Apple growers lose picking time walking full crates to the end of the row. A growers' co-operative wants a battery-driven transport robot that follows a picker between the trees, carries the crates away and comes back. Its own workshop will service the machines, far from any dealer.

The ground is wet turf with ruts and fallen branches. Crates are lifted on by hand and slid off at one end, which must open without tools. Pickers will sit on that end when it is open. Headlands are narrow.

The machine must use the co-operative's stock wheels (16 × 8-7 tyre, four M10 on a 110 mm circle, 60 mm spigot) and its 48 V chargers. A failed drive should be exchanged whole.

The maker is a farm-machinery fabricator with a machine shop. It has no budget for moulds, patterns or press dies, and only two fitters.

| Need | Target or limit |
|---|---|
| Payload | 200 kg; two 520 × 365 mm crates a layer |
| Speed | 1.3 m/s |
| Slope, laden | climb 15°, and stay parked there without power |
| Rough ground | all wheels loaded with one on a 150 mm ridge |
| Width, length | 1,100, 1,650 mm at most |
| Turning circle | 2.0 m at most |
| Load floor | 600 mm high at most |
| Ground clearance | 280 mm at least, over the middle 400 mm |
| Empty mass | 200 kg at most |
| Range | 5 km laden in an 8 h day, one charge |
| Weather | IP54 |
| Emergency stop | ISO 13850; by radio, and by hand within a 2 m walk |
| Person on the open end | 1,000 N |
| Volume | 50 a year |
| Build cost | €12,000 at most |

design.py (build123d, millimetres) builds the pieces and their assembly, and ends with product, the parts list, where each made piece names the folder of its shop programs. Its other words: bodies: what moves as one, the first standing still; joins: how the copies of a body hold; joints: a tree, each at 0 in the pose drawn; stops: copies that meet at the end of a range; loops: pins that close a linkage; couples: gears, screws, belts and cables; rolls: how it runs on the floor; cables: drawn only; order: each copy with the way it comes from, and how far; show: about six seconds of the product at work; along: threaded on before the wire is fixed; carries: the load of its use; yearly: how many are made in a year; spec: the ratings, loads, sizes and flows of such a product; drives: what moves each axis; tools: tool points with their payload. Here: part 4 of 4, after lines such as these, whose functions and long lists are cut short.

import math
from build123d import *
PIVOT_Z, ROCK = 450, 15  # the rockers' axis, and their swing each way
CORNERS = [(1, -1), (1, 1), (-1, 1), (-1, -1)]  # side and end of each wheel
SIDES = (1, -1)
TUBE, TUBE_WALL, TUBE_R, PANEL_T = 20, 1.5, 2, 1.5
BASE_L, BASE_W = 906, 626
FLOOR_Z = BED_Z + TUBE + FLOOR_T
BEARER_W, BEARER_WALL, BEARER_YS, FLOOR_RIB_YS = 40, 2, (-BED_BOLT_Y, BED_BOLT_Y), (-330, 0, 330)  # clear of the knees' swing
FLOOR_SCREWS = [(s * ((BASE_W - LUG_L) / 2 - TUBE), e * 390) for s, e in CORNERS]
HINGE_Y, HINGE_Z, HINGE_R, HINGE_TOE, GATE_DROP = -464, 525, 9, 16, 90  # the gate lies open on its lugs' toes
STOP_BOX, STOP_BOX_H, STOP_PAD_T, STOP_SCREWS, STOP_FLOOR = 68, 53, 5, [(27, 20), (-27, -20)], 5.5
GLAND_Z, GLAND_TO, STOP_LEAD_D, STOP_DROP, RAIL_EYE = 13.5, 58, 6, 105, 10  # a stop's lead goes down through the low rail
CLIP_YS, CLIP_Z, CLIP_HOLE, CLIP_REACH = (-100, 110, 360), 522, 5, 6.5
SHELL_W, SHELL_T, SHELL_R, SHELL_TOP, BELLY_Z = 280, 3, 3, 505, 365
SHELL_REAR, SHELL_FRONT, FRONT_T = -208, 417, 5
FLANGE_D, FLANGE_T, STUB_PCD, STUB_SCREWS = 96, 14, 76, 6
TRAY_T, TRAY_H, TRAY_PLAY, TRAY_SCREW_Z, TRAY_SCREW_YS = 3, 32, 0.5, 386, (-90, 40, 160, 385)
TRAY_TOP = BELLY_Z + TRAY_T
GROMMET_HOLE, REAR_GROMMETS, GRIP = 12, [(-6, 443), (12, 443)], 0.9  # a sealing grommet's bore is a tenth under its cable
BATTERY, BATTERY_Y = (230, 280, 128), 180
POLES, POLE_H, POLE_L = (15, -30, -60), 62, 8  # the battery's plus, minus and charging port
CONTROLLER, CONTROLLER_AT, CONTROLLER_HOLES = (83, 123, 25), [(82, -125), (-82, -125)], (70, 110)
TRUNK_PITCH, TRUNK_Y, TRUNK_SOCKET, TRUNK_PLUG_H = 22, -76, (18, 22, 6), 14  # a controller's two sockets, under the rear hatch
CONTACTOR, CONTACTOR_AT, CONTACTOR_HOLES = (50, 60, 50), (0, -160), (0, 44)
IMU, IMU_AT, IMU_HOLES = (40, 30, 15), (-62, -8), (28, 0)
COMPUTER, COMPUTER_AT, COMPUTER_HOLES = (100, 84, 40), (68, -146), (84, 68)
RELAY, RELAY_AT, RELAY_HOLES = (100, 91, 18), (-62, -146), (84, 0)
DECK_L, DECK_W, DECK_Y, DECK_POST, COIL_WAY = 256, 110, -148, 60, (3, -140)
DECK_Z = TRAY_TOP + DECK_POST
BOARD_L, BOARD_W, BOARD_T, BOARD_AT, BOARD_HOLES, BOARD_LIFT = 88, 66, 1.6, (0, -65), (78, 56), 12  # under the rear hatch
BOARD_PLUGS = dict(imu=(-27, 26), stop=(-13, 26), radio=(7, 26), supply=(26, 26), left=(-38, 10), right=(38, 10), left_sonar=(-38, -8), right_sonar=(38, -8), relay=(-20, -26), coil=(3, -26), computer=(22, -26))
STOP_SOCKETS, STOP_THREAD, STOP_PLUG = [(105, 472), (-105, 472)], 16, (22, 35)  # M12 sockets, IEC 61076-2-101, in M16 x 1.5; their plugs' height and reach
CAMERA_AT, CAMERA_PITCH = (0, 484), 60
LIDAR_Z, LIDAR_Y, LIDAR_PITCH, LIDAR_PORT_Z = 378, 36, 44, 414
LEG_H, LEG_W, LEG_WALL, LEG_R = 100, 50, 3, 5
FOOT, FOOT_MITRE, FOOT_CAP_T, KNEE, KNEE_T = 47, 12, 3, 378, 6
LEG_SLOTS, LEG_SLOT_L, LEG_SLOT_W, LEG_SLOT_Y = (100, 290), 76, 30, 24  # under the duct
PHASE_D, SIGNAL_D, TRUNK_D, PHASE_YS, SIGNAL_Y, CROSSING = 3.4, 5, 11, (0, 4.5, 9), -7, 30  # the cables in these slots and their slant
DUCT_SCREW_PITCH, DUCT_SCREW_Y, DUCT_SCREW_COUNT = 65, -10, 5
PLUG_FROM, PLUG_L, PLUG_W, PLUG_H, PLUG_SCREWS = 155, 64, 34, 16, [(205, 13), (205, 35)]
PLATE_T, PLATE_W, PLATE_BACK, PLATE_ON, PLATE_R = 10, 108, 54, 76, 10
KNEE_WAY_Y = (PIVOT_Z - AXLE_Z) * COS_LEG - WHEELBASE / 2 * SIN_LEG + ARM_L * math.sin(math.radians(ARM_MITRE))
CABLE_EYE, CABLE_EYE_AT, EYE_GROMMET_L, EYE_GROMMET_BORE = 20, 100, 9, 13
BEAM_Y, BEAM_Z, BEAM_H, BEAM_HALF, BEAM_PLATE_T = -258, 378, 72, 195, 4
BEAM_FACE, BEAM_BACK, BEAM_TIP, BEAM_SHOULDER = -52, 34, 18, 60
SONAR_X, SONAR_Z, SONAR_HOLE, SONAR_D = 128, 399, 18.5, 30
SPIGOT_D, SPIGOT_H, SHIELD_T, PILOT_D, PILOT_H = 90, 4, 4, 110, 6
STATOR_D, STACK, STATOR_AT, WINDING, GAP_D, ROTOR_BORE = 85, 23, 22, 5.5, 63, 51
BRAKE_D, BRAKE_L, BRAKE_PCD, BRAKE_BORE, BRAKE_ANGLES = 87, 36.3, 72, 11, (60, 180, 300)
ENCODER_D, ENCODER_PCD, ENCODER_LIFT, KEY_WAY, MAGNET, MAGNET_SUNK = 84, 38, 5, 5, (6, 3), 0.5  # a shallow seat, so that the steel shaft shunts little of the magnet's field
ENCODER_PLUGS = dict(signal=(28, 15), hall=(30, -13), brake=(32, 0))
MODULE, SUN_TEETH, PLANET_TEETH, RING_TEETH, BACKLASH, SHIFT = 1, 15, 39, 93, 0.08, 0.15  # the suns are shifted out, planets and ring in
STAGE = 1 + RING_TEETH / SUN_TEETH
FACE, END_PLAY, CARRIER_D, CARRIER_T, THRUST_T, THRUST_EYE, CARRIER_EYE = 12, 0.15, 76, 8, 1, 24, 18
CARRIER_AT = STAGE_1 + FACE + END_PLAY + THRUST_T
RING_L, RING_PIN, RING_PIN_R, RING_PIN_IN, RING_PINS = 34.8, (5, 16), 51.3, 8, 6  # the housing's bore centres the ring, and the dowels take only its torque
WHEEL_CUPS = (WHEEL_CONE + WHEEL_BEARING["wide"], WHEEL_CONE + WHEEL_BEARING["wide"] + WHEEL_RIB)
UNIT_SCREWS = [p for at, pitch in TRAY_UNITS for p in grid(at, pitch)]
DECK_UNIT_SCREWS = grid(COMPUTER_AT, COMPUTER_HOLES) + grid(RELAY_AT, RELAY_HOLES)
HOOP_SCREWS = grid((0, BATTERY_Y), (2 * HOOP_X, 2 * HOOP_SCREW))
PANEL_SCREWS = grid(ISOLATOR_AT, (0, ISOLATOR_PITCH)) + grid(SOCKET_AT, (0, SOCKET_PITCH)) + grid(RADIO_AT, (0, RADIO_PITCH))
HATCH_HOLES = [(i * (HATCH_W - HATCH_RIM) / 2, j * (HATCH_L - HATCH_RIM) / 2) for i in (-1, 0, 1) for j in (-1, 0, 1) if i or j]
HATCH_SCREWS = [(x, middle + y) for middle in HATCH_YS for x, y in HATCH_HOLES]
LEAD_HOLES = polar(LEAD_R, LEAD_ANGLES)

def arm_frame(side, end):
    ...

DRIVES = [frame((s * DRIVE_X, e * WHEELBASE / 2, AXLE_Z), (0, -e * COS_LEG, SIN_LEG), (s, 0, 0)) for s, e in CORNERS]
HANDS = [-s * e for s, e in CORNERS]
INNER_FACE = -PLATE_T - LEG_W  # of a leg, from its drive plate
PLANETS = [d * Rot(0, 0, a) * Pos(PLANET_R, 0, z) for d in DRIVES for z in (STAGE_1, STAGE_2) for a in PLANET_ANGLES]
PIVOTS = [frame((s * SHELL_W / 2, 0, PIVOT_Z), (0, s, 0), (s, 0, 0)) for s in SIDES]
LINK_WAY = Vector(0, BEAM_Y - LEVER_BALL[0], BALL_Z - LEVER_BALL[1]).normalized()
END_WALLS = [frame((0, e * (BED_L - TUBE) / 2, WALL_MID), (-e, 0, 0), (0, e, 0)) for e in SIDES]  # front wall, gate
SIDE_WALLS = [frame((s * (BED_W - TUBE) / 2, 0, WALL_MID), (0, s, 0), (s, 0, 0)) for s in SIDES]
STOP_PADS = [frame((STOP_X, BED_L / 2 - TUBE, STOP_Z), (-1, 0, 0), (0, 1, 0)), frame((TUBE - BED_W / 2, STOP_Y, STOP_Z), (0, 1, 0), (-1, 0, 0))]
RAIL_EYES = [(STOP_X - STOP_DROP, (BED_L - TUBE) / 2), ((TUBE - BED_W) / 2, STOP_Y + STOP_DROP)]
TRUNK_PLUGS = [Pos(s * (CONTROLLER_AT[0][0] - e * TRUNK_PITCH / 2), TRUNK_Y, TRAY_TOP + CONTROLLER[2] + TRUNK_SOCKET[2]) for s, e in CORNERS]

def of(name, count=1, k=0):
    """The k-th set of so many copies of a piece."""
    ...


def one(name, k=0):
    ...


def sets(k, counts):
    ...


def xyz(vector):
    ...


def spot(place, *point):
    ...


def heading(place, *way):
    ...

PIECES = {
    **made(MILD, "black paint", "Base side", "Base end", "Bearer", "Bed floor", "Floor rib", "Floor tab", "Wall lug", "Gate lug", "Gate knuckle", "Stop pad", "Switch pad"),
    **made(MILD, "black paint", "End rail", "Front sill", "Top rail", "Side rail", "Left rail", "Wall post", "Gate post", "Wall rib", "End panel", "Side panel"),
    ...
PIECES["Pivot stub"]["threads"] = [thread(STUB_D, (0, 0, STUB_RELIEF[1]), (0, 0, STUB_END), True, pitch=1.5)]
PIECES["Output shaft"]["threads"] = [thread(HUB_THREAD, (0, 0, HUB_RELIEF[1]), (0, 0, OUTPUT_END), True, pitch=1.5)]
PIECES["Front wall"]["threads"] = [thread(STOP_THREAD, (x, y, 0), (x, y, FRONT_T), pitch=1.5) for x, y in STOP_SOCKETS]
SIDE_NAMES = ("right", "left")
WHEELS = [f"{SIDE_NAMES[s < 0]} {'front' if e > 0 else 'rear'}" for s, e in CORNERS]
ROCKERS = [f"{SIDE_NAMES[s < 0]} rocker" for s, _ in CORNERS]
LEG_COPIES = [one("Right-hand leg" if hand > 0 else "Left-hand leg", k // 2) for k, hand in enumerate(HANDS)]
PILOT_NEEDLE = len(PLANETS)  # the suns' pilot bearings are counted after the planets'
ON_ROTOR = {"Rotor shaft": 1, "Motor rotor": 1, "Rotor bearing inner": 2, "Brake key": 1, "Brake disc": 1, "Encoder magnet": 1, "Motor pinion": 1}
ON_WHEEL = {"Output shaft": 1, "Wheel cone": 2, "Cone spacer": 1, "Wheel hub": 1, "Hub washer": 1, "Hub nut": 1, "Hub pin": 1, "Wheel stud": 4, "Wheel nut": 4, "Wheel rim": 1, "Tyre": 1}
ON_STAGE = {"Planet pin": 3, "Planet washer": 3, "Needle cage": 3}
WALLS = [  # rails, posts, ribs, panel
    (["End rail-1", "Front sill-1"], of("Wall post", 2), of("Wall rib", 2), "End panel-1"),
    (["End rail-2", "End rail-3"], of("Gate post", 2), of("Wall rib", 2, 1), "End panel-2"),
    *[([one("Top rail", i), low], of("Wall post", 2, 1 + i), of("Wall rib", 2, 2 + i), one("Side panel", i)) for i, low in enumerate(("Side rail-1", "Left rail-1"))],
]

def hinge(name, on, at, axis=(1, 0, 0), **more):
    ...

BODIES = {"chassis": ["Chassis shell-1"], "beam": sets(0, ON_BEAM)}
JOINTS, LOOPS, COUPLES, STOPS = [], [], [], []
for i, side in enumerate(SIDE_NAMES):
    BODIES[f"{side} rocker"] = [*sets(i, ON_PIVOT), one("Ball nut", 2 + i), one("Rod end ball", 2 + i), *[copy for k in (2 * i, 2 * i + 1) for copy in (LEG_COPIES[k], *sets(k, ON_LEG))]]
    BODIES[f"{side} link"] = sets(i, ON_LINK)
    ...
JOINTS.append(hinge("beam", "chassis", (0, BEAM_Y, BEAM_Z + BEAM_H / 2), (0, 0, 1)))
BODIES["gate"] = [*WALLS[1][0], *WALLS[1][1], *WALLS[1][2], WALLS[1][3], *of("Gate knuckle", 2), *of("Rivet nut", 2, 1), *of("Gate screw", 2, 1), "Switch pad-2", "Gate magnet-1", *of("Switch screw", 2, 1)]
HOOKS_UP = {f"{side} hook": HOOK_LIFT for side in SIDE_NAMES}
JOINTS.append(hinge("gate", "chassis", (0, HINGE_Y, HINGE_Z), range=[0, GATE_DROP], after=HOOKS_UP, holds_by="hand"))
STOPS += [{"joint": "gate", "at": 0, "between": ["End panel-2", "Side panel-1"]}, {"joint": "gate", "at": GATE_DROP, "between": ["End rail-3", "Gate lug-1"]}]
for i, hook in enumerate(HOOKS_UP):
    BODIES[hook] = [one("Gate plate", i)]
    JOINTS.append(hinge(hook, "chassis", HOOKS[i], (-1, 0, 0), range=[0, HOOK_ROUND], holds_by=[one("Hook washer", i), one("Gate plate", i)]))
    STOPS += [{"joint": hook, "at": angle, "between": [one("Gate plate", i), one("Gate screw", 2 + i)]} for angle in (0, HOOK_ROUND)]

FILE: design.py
for k, (corner, drive) in enumerate(zip(WHEELS, DRIVES)):
    wheel, carrier, rotor = f"{corner} wheel", f"{corner} carrier", f"{corner} rotor"
    BODIES[rotor] = sets(k, ON_ROTOR)
    BODIES[carrier] = [one("Planet carrier", k), one("Carrier disc", k), one("Sun gear", k), one("Needle cage", PILOT_NEEDLE + k), *sets(2 * k, ON_STAGE)]
    BODIES[wheel] = [*sets(k, ON_WHEEL), one("Needle cup", PILOT_NEEDLE + k), *sets(2 * k + 1, ON_STAGE)]
    JOINTS += [hinge(name, ROCKERS[k], spot(drive, 0, 0, z)) for name, z in ((wheel, WHEEL_CUPS[0]), (carrier, CARRIER_AT), (rotor, STATOR_AT + STACK / 2))]
    STOPS.append({"joint": ROCKERS[k], "at": CORNERS[k][1] * ROCK, "between": [one("Stop lug", k), one("Buffer", k)]})
    for stage, (sun, pinion, cage) in ((1, (carrier, "Sun gear", wheel)), (0, (rotor, "Motor pinion", carrier))):
        first = 6 * k + 3 * stage
        COUPLES.append({"follows": sun, "drive": cage, "ratio": STAGE, "between": [one(pinion, k), one("Planet gear", first)], "planet": True})
        for n in range(first, first + 3):
            planet = f"{corner} planet {n % 6 + 1}"
            BODIES[planet] = [one("Planet gear", n), one("Needle cup", n)]
            JOINTS.append(hinge(planet, cage, spot(PLANETS[n], 0, 0, FACE / 2)))
            COUPLES.append({"follows": planet, "drive": cage, "ratio": -RING_TEETH / PLANET_TEETH, "between": [one("Planet gear", n), one("Ring gear", k)], "planet": True})


# ---- Joins: MIG welds on the bed and the chassis, TIG welds on the stainless rockers and beam
# Screws without a lock nut go in with a sealing thread locker, which is listed only for the stop sockets
# A retaining compound holds each sun in its carrier's spline, besides its step.
# Non-setting sealant fills the tray's seam, and lies under the stubs' flanges, the end shields, the hub washers and the heads of the screws in the chassis' sides and lids; it isn't listed
def join(kind, piece, *others):
    return [[piece, other, kind] for other in others]


HATCH_NUTS = [one("Clinch nut", 2 * len(TRAY_SCREW_YS) + len(HOOP_SCREWS) + n) for n in range(len(HATCH_SCREWS))]
BELLY_SCREWS = [*of("Tray screw", 4, 2), *of("Unit screw", len(UNIT_SCREWS)), *of("Deck screw", 4), *of("Chock screw", 4)]
WALL_LUGS = of("Wall lug", 10)
JOINS = [
    *join("weld", "Chassis shell-1", "Rear wall-1", "Front wall-1", *of("Pivot flange", 2), *of("Chassis strap", 2), *of("Beam jaw", 2)),
    *join("press", "Chassis shell-1", *HATCH_NUTS),
    *join("weld", "Cross tube-1", *of("Pivot flange", 2)),
    *join("weld", "Rear wall-1", *of("Beam jaw", 2)),
    *join("snap", "Rear wall-1", *of("Grommet", 2)),
    *join("snap", "Front wall-1", "Lidar grommet-1"),
    *join("glue", "Front wall-1", *of("Stop socket", 2)),
    *join("press", "Belly tray-1", *of("Clinch nut", 8)),
    *join("glue", "Belly tray-1", *BELLY_SCREWS),
    *join("press", "Electronics deck-1", *of("Board standoff", 4)),
    *join("snap", "Electronics deck-1", "Grommet-3"),
    *[pair for plate in of("Beam plate", 2) for pair in join("weld", plate, "Right cheek-1", "Left cheek-1", "Beam niche-1", "Beam hub-1")],
    *join("weld", "Beam plate-1", *of("Ball seat", 2)),
    *join("weld", "Right cheek-1", "Beam cap-1"),
    *join("weld", "Left cheek-1", "Beam cap-2"),
    *join("press", "Beam hub-1", *of("Beam bearing outer", 2)),
    *[pair for i in (0, 1) for pair in join("weld", one("Base side", i), *of("Base end", 2), *of("Bearer", len(BEARER_YS)), *of("Floor tab", 2, i))],
    *join("weld", "Bed floor-1", *of("Floor rib", len(FLOOR_RIB_YS))),
    *join("weld", "Base end-2", *of("Gate lug", 2)),
    *join("weld", "End rail-3", *of("Gate knuckle", 2)),
    *[pair for piece in ("Base end-1", "Front sill-1") for pair in join("weld", piece, *WALL_LUGS[:2])],
    *[pair for rails, posts, ribs, panel in WALLS for rail in rails for pair in join("weld", rail, *posts, *ribs, panel)],
    *join("weld", "End panel-1", *of("Side panel", 2), "Stop pad-1"),
    *join("weld", "Side panel-2", "Stop pad-2"),
    *join("weld", "Wall post-5", "Switch pad-1"),
    *join("weld", "Gate post-2", "Switch pad-2"),
    *[[tube, nut, "stake"] for tube, nut in zip(of("Top rail", 2) + of("Gate post", 2), of("Rivet nut", 4))],
    *[pair for i, rail in enumerate(("Front sill-1", "Left rail-1")) for pair in join("snap", rail, *of("Rail grommet", 2, i))],
    *join("snap", "Base side-2", *of("Cable clip", len(CLIP_YS))),
]
for i in (0, 1):
    JOINS += [pair for piece in (one("Base side", i), WALLS[2 + i][0][1]) for pair in join("weld", piece, *WALL_LUGS[2 + 4 * i:6 + 4 * i])]
    JOINS += join("glue", one("Hatch lid", i), one("Hatch gasket", i))
    JOINS += join("weld", one("Pivot hub", i), one("Rocker lever", i), *of("Rocker arm", 2, i))
    JOINS += join("press", one("Pivot hub", i), *of("Pivot cup", 2, i), one("Pivot seal", i), *of("Eye grommet", 2, i))
    JOINS += join("press", one("Battery hoop", i), *of("Clinch nut", 2, 4 + i)) + join("glue", one("Battery hoop", i), one("Battery pad", i))
for k, leg_copy in enumerate(LEG_COPIES):
    JOINS += join("weld", one("Rocker arm", k), one("Stop lug", k), one("Knee plate", k))
    JOINS += join("weld", leg_copy, one("Knee plate", k), one("Foot cap", k), one("Drive plate", k)) + join("snap", leg_copy, one("Foot bung", k), one("Lead grommet", k), one("Trunk grommet", k))
    JOINS += join("snap", one("Knee plate", k), one("Knee grommet", k))
    JOINS += join("glue", one("Motor housing", k), one("Stator stack", k)) + join("glue", one("Rotor shaft", k), one("Motor rotor", k), one("Encoder magnet", k))
    JOINS += join("press", one("Ring gear", k), *of("Ring pin", RING_PINS, k)) + join("glue", one("Planet carrier", k), one("Sun gear", k))
    JOINS += join("press", one("Rotor shaft", k), *of("Rotor bearing inner", 2, k), one("Motor pinion", k))
    JOINS += join("press", one("Planet carrier", k), *of("Planet pin", 3, 2 * k))
    JOINS += join("press", one("Output shaft", k), *of("Planet pin", 3, 2 * k + 1), one("Needle cup", PILOT_NEEDLE + k), *of("Wheel cone", 2, k), one("Hub pin", k))
    JOINS += join("press", one("Bearing nose", k), *of("Wheel cup", 2, k), one("Wheel seal", k)) + join("press", one("Wheel hub", k), *of("Wheel stud", 4, k))
JOINS += [[gear, cup, "press"] for gear, cup in zip(of("Planet gear", len(PLANETS)), of("Needle cup", len(PLANETS)))]


# ---- Order of assembly
def put(copies, way=None, travel=0):
    step = {"put": [copies] if isinstance(copies, str) else copies}
    return {**step, "from": xyz(way), "travel": travel} if way else step


def built(name, way, travel, *steps):
    """A group that is built aside, then put in."""
    return [{"group": name, "steps": list(steps)}, put("@" + name, way, travel)]


X, Y, Z = Vector(1, 0, 0), Vector(0, 1, 0), Vector(0, 0, 1)


def planet_steps(k, stage, inward):
    steps = [put(of("Planet pin", 3, 2 * k + stage), inward, 25), put(of("Planet washer", 3, 2 * k + stage), inward, 20)]
    for n in range(6 * k + 3 * stage, 6 * k + 3 * stage + 3):
        steps += built(f"planet {n + 1}", inward, 30, put(one("Planet gear", n)), put([one("Needle cup", n), one("Needle cage", n)], inward, 15))
    return steps


def drive_steps(k):
    out, name = heading(DRIVES[k], 0, 0, 1), WHEELS[k]
    bearing = lambda n: [one("Rotor bearing outer", 2 * k + n), one("Rotor bearing inner", 2 * k + n)]
    taper = lambda n: [one("Wheel cup", 2 * k + n), one("Wheel cone", 2 * k + n)]
    return built(
        f"{name} drive", out, 70,
        put(one("Motor housing", k)),
        put([one("Stator stack", k), one("Stator winding", k), one("Hall board", k)], -out, 60),
        *built(f"{name} rotor", -out, 70, put(one("Rotor shaft", k)), put(one("Motor rotor", k), -out, 95), put(bearing(0), -out, 55), put(bearing(1), out, 15)),
        *built(f"{name} shield", -out, 60, put(one("End shield", k)), put(one("Rotor spring", k), out, 15), put(one("Drive O-ring", 2 * k), out, 10)),
        put(of("Shield screw", 2, k), -out, 20),
        put(one("Motor pinion", k), out, 75),  # pressed with the shaft's bare tail on the anvil
        put(one("Brake key", k), heading(DRIVES[k], -1, 0, 0), 80),
        put([one("Brake body", k), one("Brake armature", k), one("Brake disc", k), *of("Release screw", 2, k)], -out, 45),
        put(of("Brake screw", 3, k), -out, 50),
        put(one("Encoder magnet", k), -out, 10),
        put(of("Encoder spacer", 3, k), -out, 10),
        put(one("Encoder board", k), -out, 10),
        put(of("Encoder screw", 3, k), -out, 15),
        put(one("Thrust disc", k), out, 45),
        *built(f"{name} ring", out, 55, put(one("Ring gear", k)), put(of("Ring pin", RING_PINS, k), -out, 10)),
        # The gear room and the taper bearings are packed with 60 g of NLGI 1 lithium EP grease, for life.
        *built(f"{name} first stage", out, 45, put(one("Planet carrier", k)), put(one("Sun gear", k), out, 12), put(one("Carrier disc", k), out, 30), *planet_steps(k, 0, -out)),
        *built(
            f"{name} output", out, 30,
            put(one("Bearing nose", k)),
            put(taper(0), -out, 30),
            put(one("Cone spacer", k), out, 35),
            put(taper(1), out, 30),
            put(one("Drive O-ring", 2 * k + 1), -out, 10),
            *built(f"{name} second stage", -out, 80, put(one("Output shaft", k)), put([one("Needle cup", PILOT_NEEDLE + k), one("Needle cage", PILOT_NEEDLE + k)], -out, 15), *planet_steps(k, 1, -out)),
            put(one("Wheel seal", k), out, 30),
        ),
        put(of("Nose screw", 4, k), out, 25),
    )


def leg_steps(k):
    out, down, arm = heading(DRIVES[k], 0, 0, 1), heading(DRIVES[k], -1, 0, 0), heading(arm_frame(*CORNERS[k]), 1, 0, 0)
    return [
        put(one("Rocker arm", k), arm, 30),
        put(one("Stop lug", k), -out, 60),
        *built(f"{WHEELS[k]} leg", down, 30, put(LEG_COPIES[k]), put(one("Knee plate", k), -down, 20), put(one("Foot cap", k), down, 30), put(one("Drive plate", k), out, 20)),
    ]


def rocker_steps(i):
    out, side, legs = X * SIDES[i], SIDE_NAMES[i], (2 * i, 2 * i + 1)
    taper = lambda n: [one("Pivot cup", 2 * i + n), one("Pivot cone", 2 * i + n)]
    fitting = lambda k: [
        *drive_steps(k),
        put(of("Tie screw", 4, k), out, 125),
        {"put": [one("Knee grommet", k)], "path": [xyz(heading(DRIVES[k], -20, 0, 0)), xyz(heading(DRIVES[k], -60, HANDS[k] * (LEG_SLOT_Y - round(KNEE_WAY_Y)), 0)), xyz(-out * 45)]},
        put([one("Foot bung", k), one("Lead grommet", k), one("Trunk grommet", k)], -out, 10),
        put([one("Drive socket", k), one("Drive plug", k)], -out, 25),
        put(of("Socket screw", 2, k), -out, 25),
        put(one("Cable duct", k), -out, 25),
        put(of("Duct screw", DUCT_SCREW_COUNT, k), -out, 25),
    ]
    link = built(
        f"{side} link", -out, 30,
        put(one("Link rod", i)),
        put(one("Jam nut", 2 * i), -LINK_WAY, 10),
        put([one("Rod end", 2 * i), one("Rod end ball", 2 + i)], -LINK_WAY, 45),
        put(one("Jam nut", 2 * i + 1), LINK_WAY, 10),
        put([one("Rod end", 2 * i + 1), one("Rod end ball", i)], LINK_WAY, 45),
    )
    return [
        put(one("Pivot stub", i), out, 20),
        put(of("Stub screw", STUB_SCREWS, i), out, 30),
        *built(
            f"{side} rocker", out, 130,
            put(one("Pivot hub", i)),
            put(one("Rocker lever", i), -Z, 30),
            *[step for k in legs for step in leg_steps(k)],
            *[{"put": [one("Eye grommet", 2 * i + n)], "path": [xyz(heading(PIVOTS[i], -e * 25, 0, 0)), xyz(out * 55)]} for n, e in enumerate(SIDES)],
            put(taper(0), -out, 35),
            put(one("Pivot seal", i), -out, 15),
            put(taper(1), out, 30),
            *[step for k in legs for step in fitting(k)],
            *link,
            put(one("Lever bolt", i), -out, 60),
            put(one("Ball nut", 2 + i), out, 30),
        ),
        put(one("Nut spacer", i), out, 25),
        put(one("Pivot nut", i), out, 20),
        *built(f"{side} cap", out, 15, put(one("Pivot cap", i)), put(one("Cap O-ring", i), -out, 10)),
        put(of("Cap screw", 4, i), out, 20),
    ]


def wheel_steps(k):
    out = heading(DRIVES[k], 0, 0, 1)
    return [
        *built(f"{WHEELS[k]} hub", out, 60, put(one("Wheel hub", k)), put(of("Wheel stud", 4, k), -out, 35)),
        put(one("Hub washer", k), out, 25),
        put(one("Hub nut", k), out, 20),
        put(one("Hub pin", k), heading(DRIVES[k], 1, 0, 0), 35),
        put([one("Wheel rim", k), one("Tyre", k)], out, 200),
        put(of("Wheel nut", 4, k), out, 60),
    ]


def wall_steps(name, wall, place, way, *fittings):
    (top, low), posts, ribs, panel = wall
    out = heading(place, 0, 0, 1)
    return built(name, way, 30, put(low), put(posts + ribs, Z, 30), put(top, Z, 30), put(panel, -out, 10), *fittings)


def stop_steps(i):
    out = heading(STOP_PADS[i], 0, 0, 1)
    return [
        put([one(part, i) for part in ("Stop box", "Stop button body", "Stop button head")], out, 30),
        put(of("Stop screw", 2, i), out, 65),
        put(one("Rail grommet", 2 * i), Z, 10),
        put(one("Rail grommet", 2 * i + 1), -Z, 10),
    ]


UNIT_SCREW_COPIES = of("Unit screw", len(UNIT_SCREWS) + len(DECK_UNIT_SCREWS) + 2)  # on the tray, on the deck and under the lidar
TRAY = built(
    "tray", -Z, 150,
    put("Belly tray-1"),
    *[put(of("Clinch nut", 4, i), -X * s, 10) for i, s in enumerate(SIDES)],
    put("Battery-1", Z, 40),
    *[step for i in (0, 1) for step in built(f"hoop {i + 1}", Z, 140, put(one("Battery hoop", i)), put(of("Clinch nut", 2, 4 + i), Z, 140), put(one("Battery pad", i), -Z, 135))],
    put(of("Tray screw", 4, 2), -Z, 15),
    *[put([one("Motor controller", i), *of("Trunk plug", 2, i)], Z, 140) for i in (0, 1)],
    put(["Converter-1", "Contactor-1", "Main fuse-1", "Charge fuse-1", "Converter fuse-1", "Inertial unit-1", *of("Deck post", 4), *of("Battery chock", 4)], Z, 140),
    put(BELLY_SCREWS[len(HOOP_SCREWS):], -Z, 15),
    *built(
        "deck", Z, 80,
        put("Electronics deck-1"),
        put(of("Board standoff", 4), -Z, 15),
        put(["Grommet-3", "Computer-1", "Safety relay-1"], Z, 20),
        put(UNIT_SCREW_COPIES[len(UNIT_SCREWS):-2], -Z, 15),
    ),
    put(of("Deck screw", 4, 1), Z, 80),
    put("Vehicle board-1", Z, 60),
    put(of("Board screw", 4), Z, 60),
)
BEAM_STEPS = built(
    "beam", -Y, 140,
    put("Beam plate-1"),
    put(["Beam hub-1", "Right cheek-1", "Left cheek-1", *of("Ball seat", 2)], Z, 20),
    put("Beam niche-1", Z, 70),
    put("Beam plate-2", Z, 20),
    *[put(one("Beam cap", i), (X * s - Y).normalized(), 10) for i, s in enumerate(SIDES)],
    put(["Beam bearing outer-1", "Beam bearing inner-1"], -Z, 30),
    put("Beam sleeve-1", Z, 60),
    put(["Beam bearing outer-2", "Beam bearing inner-2"], Z, 30),
    put("Beam collar-1", -Z, 10),
    put("Beam collar-2", Z, 10),
    put("Beam shim-1", -Z, 10),  # the shims are chosen to fill the welded jaws
    put("Beam shim-2", Z, 10),
    put(of("Ultrasonic sensor", 2), -Y, 25),
    put(of("Sensor nut", 2), Y, 90),
)
BED = built(
    "bed", Z, 30,
    put("Base end-1"),
    put(of("Base side", 2), -Y, 30),
    put("Base end-2", -Y, 30),
    put(of("Bearer", len(BEARER_YS)), Z, 30),
    put([*WALL_LUGS, *of("Gate lug", 2), *of("Floor tab", len(FLOOR_SCREWS))], Z, 30),
    *wall_steps("front wall", WALLS[0], END_WALLS[0], Z),
    *[step for i in (0, 1) for step in wall_steps(f"{SIDE_NAMES[i]} wall", WALLS[2 + i], SIDE_WALLS[i], X * SIDES[i])],
    *[put(one("Stop pad", i), heading(pad, 0, 0, 1), 30) for i, pad in enumerate(STOP_PADS)],
    put("Switch pad-1", -X, 30),
    *wall_steps("gate", WALLS[1], END_WALLS[1], -Y, put(of("Gate knuckle", 2), -Z, 10), put("Switch pad-2", -X, 30)),
    *[step for i, s in enumerate(SIDES) for step in (
        put(one("Hinge screw", i), X * s, 25),
        put([one("Rivet nut", i), one("Rivet nut", 2 + i)], X * s, 10),
        put(one("Gate plate", i), X * s, 10),
        put(one("Hook washer", i), X * s, 10),
        put([one("Gate screw", i), one("Gate screw", 2 + i)], X * s, 15),
    )],
    *stop_steps(0),
    *stop_steps(1),
    put(["Gate switch-1", "Gate magnet-1"], -X, 30),
    put(of("Switch screw", 4), -X, 30),
    put(of("Cable clip", len(CLIP_YS)), -X, 10),
)
ORDER = [
    put("Chassis shell-1"),
    put(HATCH_NUTS, -Z, 10),
    *built("cross member", -Z, 150, put("Cross tube-1"), *[put(one("Pivot flange", i), X * s, 20) for i, s in enumerate(SIDES)]),
    put("Rear wall-1", -Y, 20),
    put("Front wall-1", Y, 20),
    put(of("Chassis strap", 2), Z, 20),
    put(of("Beam jaw", 2), -Y, 20),
    put(of("Grommet", 2), -Y, 15),
    put(["Lidar grommet-1", "Isolator-1", "Charging socket-1", "Radio receiver-1", "Stereo camera-1"], Y, 40),
    put(of("Panel screw", len(PANEL_SCREWS)), Y, 35),
    put(of("Camera screw", 2), -Y, 12),
    *[put([one("Stop socket", i), one("Stop plug", i)], Y, 20) for i in (0, 1)],
    put("Lidar shelf-1", Y, 40),
    put(of("Shelf screw", 2), Y, 70),
    put("Lidar-1", Y, 70),
    put(UNIT_SCREW_COPIES[-2:], -Z, 15),
    *TRAY,
    *[put(of("Tray screw", 4, i), X * s, 15) for i, s in enumerate(SIDES)],
    *[put([one("Buffer", k), one("Buffer stud", k)], -Z, 20) for k in range(4)],
    *rocker_steps(0),
    *rocker_steps(1),
    *BEAM_STEPS,
    put("Beam pin-1", Z, 100),
    put("Jaw post-1", -Y, 50),
    put("Post screw-1", Z, 25),
    put("Guard disc-1", -Z, 20),
    put(["Pin screw-1", "Guard screw-1"], -Z, 40),
    put(of("Ball spacer", 2), Y, 40),
    put(of("Beam washer", 2), -Z, 10),
    put(of("Beam bolt", 2), -Z, 105),
    put(of("Beam washer", 2, 1), Z, 35),
    put(of("Ball nut", 2), Z, 30),
    # The leads from rockers, beam and front wall are plugged through the two hatches, which are closed last.
    *[step for i in (0, 1) for step in built(f"hatch {i + 1}", Z, 20, put(one("Hatch lid", i)), put(one("Hatch gasket", i), -Z, 10), put(of("Hatch limiter", len(HATCH_HOLES), i), -Z, 10))],
    put(of("Hatch screw", len(HATCH_SCREWS)), Z, 15),
    *[step for k in range(4) for step in wheel_steps(k)],
    *BED,
    put(of("Bed screw", 4), Z, 30),
    *built("floor", Z, 200, put("Bed floor-1"), put(of("Floor rib", len(FLOOR_RIB_YS)), -Z, 10)),
    put(of("Floor screw", len(FLOOR_SCREWS)), Z, 20),
]


# ---- Cables
def cable(d, colour, *runs):
    """A cable along straight runs with round bends; a run is a body, its frame and corners in that frame."""
    corners = [(body, spot(place, *point)) for body, place, *points in runs for point in points]
    ways = [(b - a).normalized() for (_, a), (_, b) in zip(corners, corners[1:])]
    through = [(*corners[0], ways[0])]
    for (body, point), before, after in zip(corners[1:], ways, ways[1:]):
        reach = max(3.2 * d * math.tan(math.radians(before.get_angle(after)) / 2), 1)
        through += [(body, point - before * reach, before), (body, point + after * reach, after)]
    through.append((*corners[-1], ways[-1]))
    return {"d": d, "finish": f"{colour} rubber", "through": [[body, xyz(point), xyz(way)] for body, point, way in through]}


def wire(d, colour, *points):
    return cable(d, colour, ("chassis", Location(), *points))


def on_board(plug, d=4):
    return (BOARD_AT[0] + BOARD_PLUGS[plug][0], BOARD_AT[1] + BOARD_PLUGS[plug][1], DECK_Z + BOARD_LIFT + BOARD_T + d / 2)


def from_board(plug, z, *points):
    """A lead that rises from the vehicle board to a height."""
    return wire(4, "grey", on_board(plug), (*on_board(plug)[:2], z), *points)


def crossing(slot, y, *heights):
    """Points of a cable that slants out through the leg's lower slot, or in through its upper one."""
    return [(LEG_SLOTS[slot] + SIDES[slot] * (INNER_FACE + LEG_WALL / 2 - z) / math.tan(math.radians(CROSSING)), y, z) for z in heights]


def wheel_cables(k):
    (side, end), (*phases, hall), here = CORNERS[k], LEAD_HOLES, (ROCKERS[k], DRIVES[k])
    y, duct, middle = HANDS[k] * LEG_SLOT_Y, INNER_FACE - PLUG_H / 2, -PLATE_T - LEG_W / 2
    tab, board = STATOR_AT - WINDING - 2.5, -SPIGOT_H - BRAKE_L - ENCODER_LIFT - BOARD_T
    knee, eye, lane, plug = HANDS[k] * round(KNEE_WAY_Y), side * (SHELL_W / 2 + CABLE_EYE_AT), end * TRUNK_D / 2, spot(TRUNK_PLUGS[k], 0, 0, TRUNK_PLUG_H)
    return [
        *[cable(PHASE_D, "orange", (*here, (*hole, tab), (*hole, -28), *crossing(0, y + beside, -46, duct), (PLUG_FROM, y + beside, duct))) for hole, beside in zip(phases, PHASE_YS)],
        cable(3.5, "grey", (*here, (*hall, tab), (*hall, -15), (50, -11, board - 4.5), (*ENCODER_PLUGS["hall"], board - 2))),
        cable(2.5, "blue", (*here, (BRAKE_D / 2, -3, -26), (52, -3, -26), (52, -3, board - 4), (*ENCODER_PLUGS["brake"], board - 1.3))),
        cable(SIGNAL_D, "grey", (*here, (*ENCODER_PLUGS["signal"], board - 2.6), (48, 11, board - 4), *crossing(0, y + SIGNAL_Y, -48, duct), (PLUG_FROM, y + SIGNAL_Y, duct))),
        cable(TRUNK_D, "black",
              (*here, (PLUG_FROM + PLUG_L, y, duct), *crossing(1, y, duct, middle), (KNEE - 20, knee, middle), (KNEE, knee, middle)),
              (ROCKERS[k], Location(), (eye, end * 110, PIVOT_Z - 4), (eye, end * 70, PIVOT_Z)),
              ("chassis", Location(), (eye, lane, PIVOT_Z), (plug.X, lane, PIVOT_Z), (plug.X, TRUNK_Y, PIVOT_Z), plug)),
    ]


def stop_lead(i, *points):
    """From a stop's gland down through the low rail, and on to its plug on the chassis' front wall."""
    (x, z), (high, reach) = STOP_SOCKETS[i], STOP_PLUG
    gland, turn = [spot(STOP_PADS[i], along, 0, STOP_PAD_T + GLAND_Z) for along in (GLAND_TO, STOP_DROP)]
    return wire(STOP_LEAD_D, "yellow", gland, turn, (*RAIL_EYES[i], FLOOR_Z + 2 * TUBE), *points, (x + SIDES[i] * reach, SHELL_FRONT + high, z))


DRIVER_FACE, DRIVER_SIDE, DRIVER_TOP = CONTROLLER_AT[0][1] + CONTROLLER[1] / 2, CONTROLLER_AT[0][0] - CONTROLLER[0] / 2, TRAY_TOP + CONTROLLER[2]
PLUS, MINUS, CHARGE = [(x, BATTERY_Y + BATTERY[1] / 2 + POLE_L, TRAY_TOP + POLE_H) for x in POLES]
LOW_X, LOW_Z, HIGH_X, HIGH_Z = 124, 394, 119, 484  # the ways beside the battery: power below the cross tube, signals above it
CLIP_X = -BASE_W / 2 - CLIP_REACH
CABLES = [
    *[lead for k in range(4) for lead in wheel_cables(k)],
    wire(8, "red", PLUS, (15, 360, 430), (15, 360, 393)),  # battery to fuse
    wire(8, "red", (55, 360, 393), (55, 360, 420), (88, 382, 420)),  # fuse to isolator

    wire(8, "red", (102, 382, 404), (102, 366, 404), (LOW_X, 338, LOW_Z), (LOW_X, -50, LOW_Z), (10, -50, LOW_Z), (10, -127, LOW_Z)),  # isolator to contactor
    wire(6.5, "red", (-12, -127, 384), (-12, -100, 384), (-DRIVER_SIDE, -100, 384)),  # contactor to left controller
    wire(6.5, "red", (-12, -127, 405), (-12, -100, 405), (22, -100, 405), (DRIVER_SIDE, -100, 388)),  # contactor to right controller
    wire(8, "black", MINUS, (-30, 356, 430), (-LOW_X, 356, 444), (-LOW_X, 280, 444), (-LOW_X, 180, LOW_Z), (-LOW_X, -30, LOW_Z), (-115, DRIVER_FACE, 386)),  # battery minus
    wire(6.5, "black", (-100, DRIVER_FACE, 380), (-100, -42, 380), (100, -42, 380), (100, DRIVER_FACE, 380)),  # minus, left to right controller
    wire(4, "red", CHARGE, (-60, 343, 430), (-48, 360, 389)),  # charging port to its fuse
    wire(4, "red", (-76, 360, 389), (-76, 360, 416), (-76, 393, 416)),  # and on to the socket
    wire(4, "black", (-65, CHARGE[1], 425), (-65, 345, 425), (-70, 393, 408)),  # charging minus
    wire(4, "red", (80, 388, 412), (59, 388, 412), (59, 382, 389)),  # isolator to the converter's fuse
    wire(4, "red", (31, 382, 389), (31, 382, 436), (HIGH_X, 335, 436), (HIGH_X, 150, 436), (HIGH_X, 70, 404), (HIGH_X, 18, 404), (37, 18, 392)),  # and on to the converter
    wire(4, "black", (-55, DRIVER_FACE, 388), (-55, -46, 388), (-37, -30, 388)),  # converter's minus
    from_board("supply", 462, (54, -39, 462), (54, -39, 394), (37, -22, 394)),
    wire(5, "grey", (37, -8, 394), (110, -30, 412), (110, -85, 445), (110, -104, 445)),  # 12 V to the computer
    *[wire(4, "grey", on_board(plug), (on_board(plug)[0], at[1] + size[1] / 2, on_board(plug)[2])) for plug, at, size in (("computer", COMPUTER_AT, COMPUTER), ("relay", RELAY_AT, RELAY))],
    *[from_board(side, 466, (s * 52, -84, 466), (s * 52, -84, DRIVER_TOP)) for side, s in zip(SIDE_NAMES, SIDES)],
    from_board("coil", 470, (*COIL_WAY, 470), (*COIL_WAY, TRAY_TOP + CONTACTOR[2])),
    from_board("imu", 462, (-54, -39, 462), (-54, -39, 412), (-54, -12, TRAY_TOP + IMU[2])),
    from_board("stop", HIGH_Z, (-HIGH_X, -35, HIGH_Z), (-HIGH_X, 335, HIGH_Z), (-105, 370, 476), (-105, 405, 476)),
    wire(4, "grey", (-105, 405, 468), (-105, 372, 464), (105, 372, 464), (105, 405, 468)),  # left to right stop socket
    stop_lead(0, (*RAIL_EYES[0], 500), (170, 439, 472)),
    wire(4, "yellow", (-349.5, -450, 574.5), (-349.5, -450, 557), (-332, -395, 568), (-332, -252, 568), (-338.5, -252, 623), (-338.5, -277, 623)),  # gate switch to the left stop's box
    stop_lead(1, (*RAIL_EYES[1], 515), (CLIP_X, -180, CLIP_Z), (CLIP_X, 462, CLIP_Z), (-200, 462, 518), (-175, 439, 472)),
    from_board("radio", 492, (-HIGH_X, -45, 492), (-HIGH_X, 45, 492), (-132, 90, 492), (-132, 345, 412), (-113, 380, 412), (-113, 405, 412)),
    wire(6, "green", (0, 424, LIDAR_PORT_Z), (0, 382, LIDAR_PORT_Z), (70, 356, HIGH_Z), (HIGH_X, 345, HIGH_Z), (HIGH_X, -45, HIGH_Z), (112, -85, 466), (112, -104, 466)),  # lidar
    wire(5, "black", (0, SHELL_FRONT, CAMERA_AT[1]), (0, 385, CAMERA_AT[1]), (60, 345, 494), (HIGH_X, 340, 494), (HIGH_X, -30, 494), (85, -88, 466), (85, -104, 466)),  # camera
    *[cable(4, "black", ("beam", Location(), (s * SONAR_X, BEAM_Y + BEAM_FACE + 22, SONAR_Z), (s * SONAR_X, BEAM_Y + 28, SONAR_Z)),
            ("chassis", Location(), (x + s * 40, SHELL_REAR - 15, z - 8), (x, SHELL_REAR - 15, z), (x, -150, z), (x, -105, 478), (*on_board(plug)[:2], 478), on_board(plug)))
      for s, (x, z), plug in zip((-1, 1), REAR_GROMMETS, ("left_sonar", "right_sonar"))],
]

product = {
    "name": "Orchard transport robot",
    "yearly": 50,
    "pieces": PIECES,
    "bodies": BODIES,
    "joins": JOINS,
    "joints": JOINTS,
    "loops": LOOPS,
    "couples": COUPLES,
    "stops": STOPS,
    "rolls": {"along": [0, 1, 0], "wheels": [[f"{corner} wheel", one("Tyre", k)] for k, corner in enumerate(WHEELS)]},
    # 1.9 N m x 51.84 x 0.9 gives 88 N m, and 5.2 N m at 45 A gives 240; 3200 rpm is 62 rpm at the wheel, 1.3 m/s.
    "drives": [{"joint": f"{corner} wheel", "by": [one("Stator stack", k), one("Motor rotor", k)], "rated": 88, "peak": 240, "speed": 370, "brake": True} for k, corner in enumerate(WHEELS)],
    "tools": [{"on": "Bed floor-1", "at": [0, 0, FLOOR_Z], "payload_kg": 200}],
    # 48 V, 90 A peak: battery, 80 A fuse, isolator, contactor, both motor controllers, and back by the black cable. Each controller draws 40 A at most;
    # the peak torque is asked for only at a crawl, where 45 A of phase current takes a quarter of that from the battery.
    # The charging socket goes to the battery's own port by a 20 A fuse. The charger ends at 54.4 V, which leaves the pack room for a descent's braking current.
    # 24 V, 2 A from the converter, which hangs on the isolator by a 10 A fuse: vehicle board, radio receiver, safety relay and contactor coil.
    # 12 V, 6 A from the converter: computer, and by it the lidar (Ethernet lead) and the camera (USB lead).
    # 5 V, 1 A from the vehicle board: inertial unit and both ultrasonic sensors. CAN joins board, computer, radio receiver and controllers in a short star, with both its terminators on the board.
    # Each side's controller has one channel a wheel, and one black trunk cable to its drive plug: three phases of 4 mm2 (16 A, 45 A peak), the brake's 24 V 0.83 A,
    # and 5 V with the signals of the Hall sensors, thermistor and encoder. In the leg three orange PTFE cores of 4 mm2 feed the motor and the grey lead the encoder board,
    # which passes the Hall and brake leads on. The trunks are pulled in on draw wires, and their crimped contacts then click into the trunk plugs.
    # Stop: both buttons (yellow leads), the gate switch (by the left button's box) and the radio lie in series in each of the safety relay's two channels. Its contacts feed the contactor's coil and both controllers'
    # safe torque off inputs, so that a stop cuts drives and brake coils even while a coasting motor feeds back; Zener clamps let the brakes close in 0.03 s.
    # It resets by the radio's start contact, and only while the contactor's mirror contact shows that it has opened.
    # To move it without power: chock it, pin a rigid tow bar into the jaws' eyes and couple it to a tractor, then pull the four foot bungs and turn each brake's two release screws home.
    # The isolator is off and the bar stays coupled until they are backed out again.
    "cables": CABLES,
    "order": ORDER,
    "show": [
        {"move": {"roll": 1600}, "seconds": 2},
        {"move": HOOKS_UP, "seconds": 0.5},
        {"move": {"gate": GATE_DROP}, "seconds": 0.8},
        {"move": {"gate": 0}, "seconds": 0.8},
        {"move": dict.fromkeys(HOOKS_UP, 0), "seconds": 0.5},
        {"move": {"roll": 0}, "seconds": 2},
    ],
    "carries": [{"on": ["Bed floor-1"], "newtons": 2000}],
    "spec": {
        "size": [975, 1460, 700],
        "grams": 150000,
        "volts": 48,
        "ip": 54,
        "mates": [["Wheel hub-1", "PCD 110"]],
        "loads": [{"joint": f"{corner} wheel", "newton_metres": 240} for corner in WHEELS],
    },
}
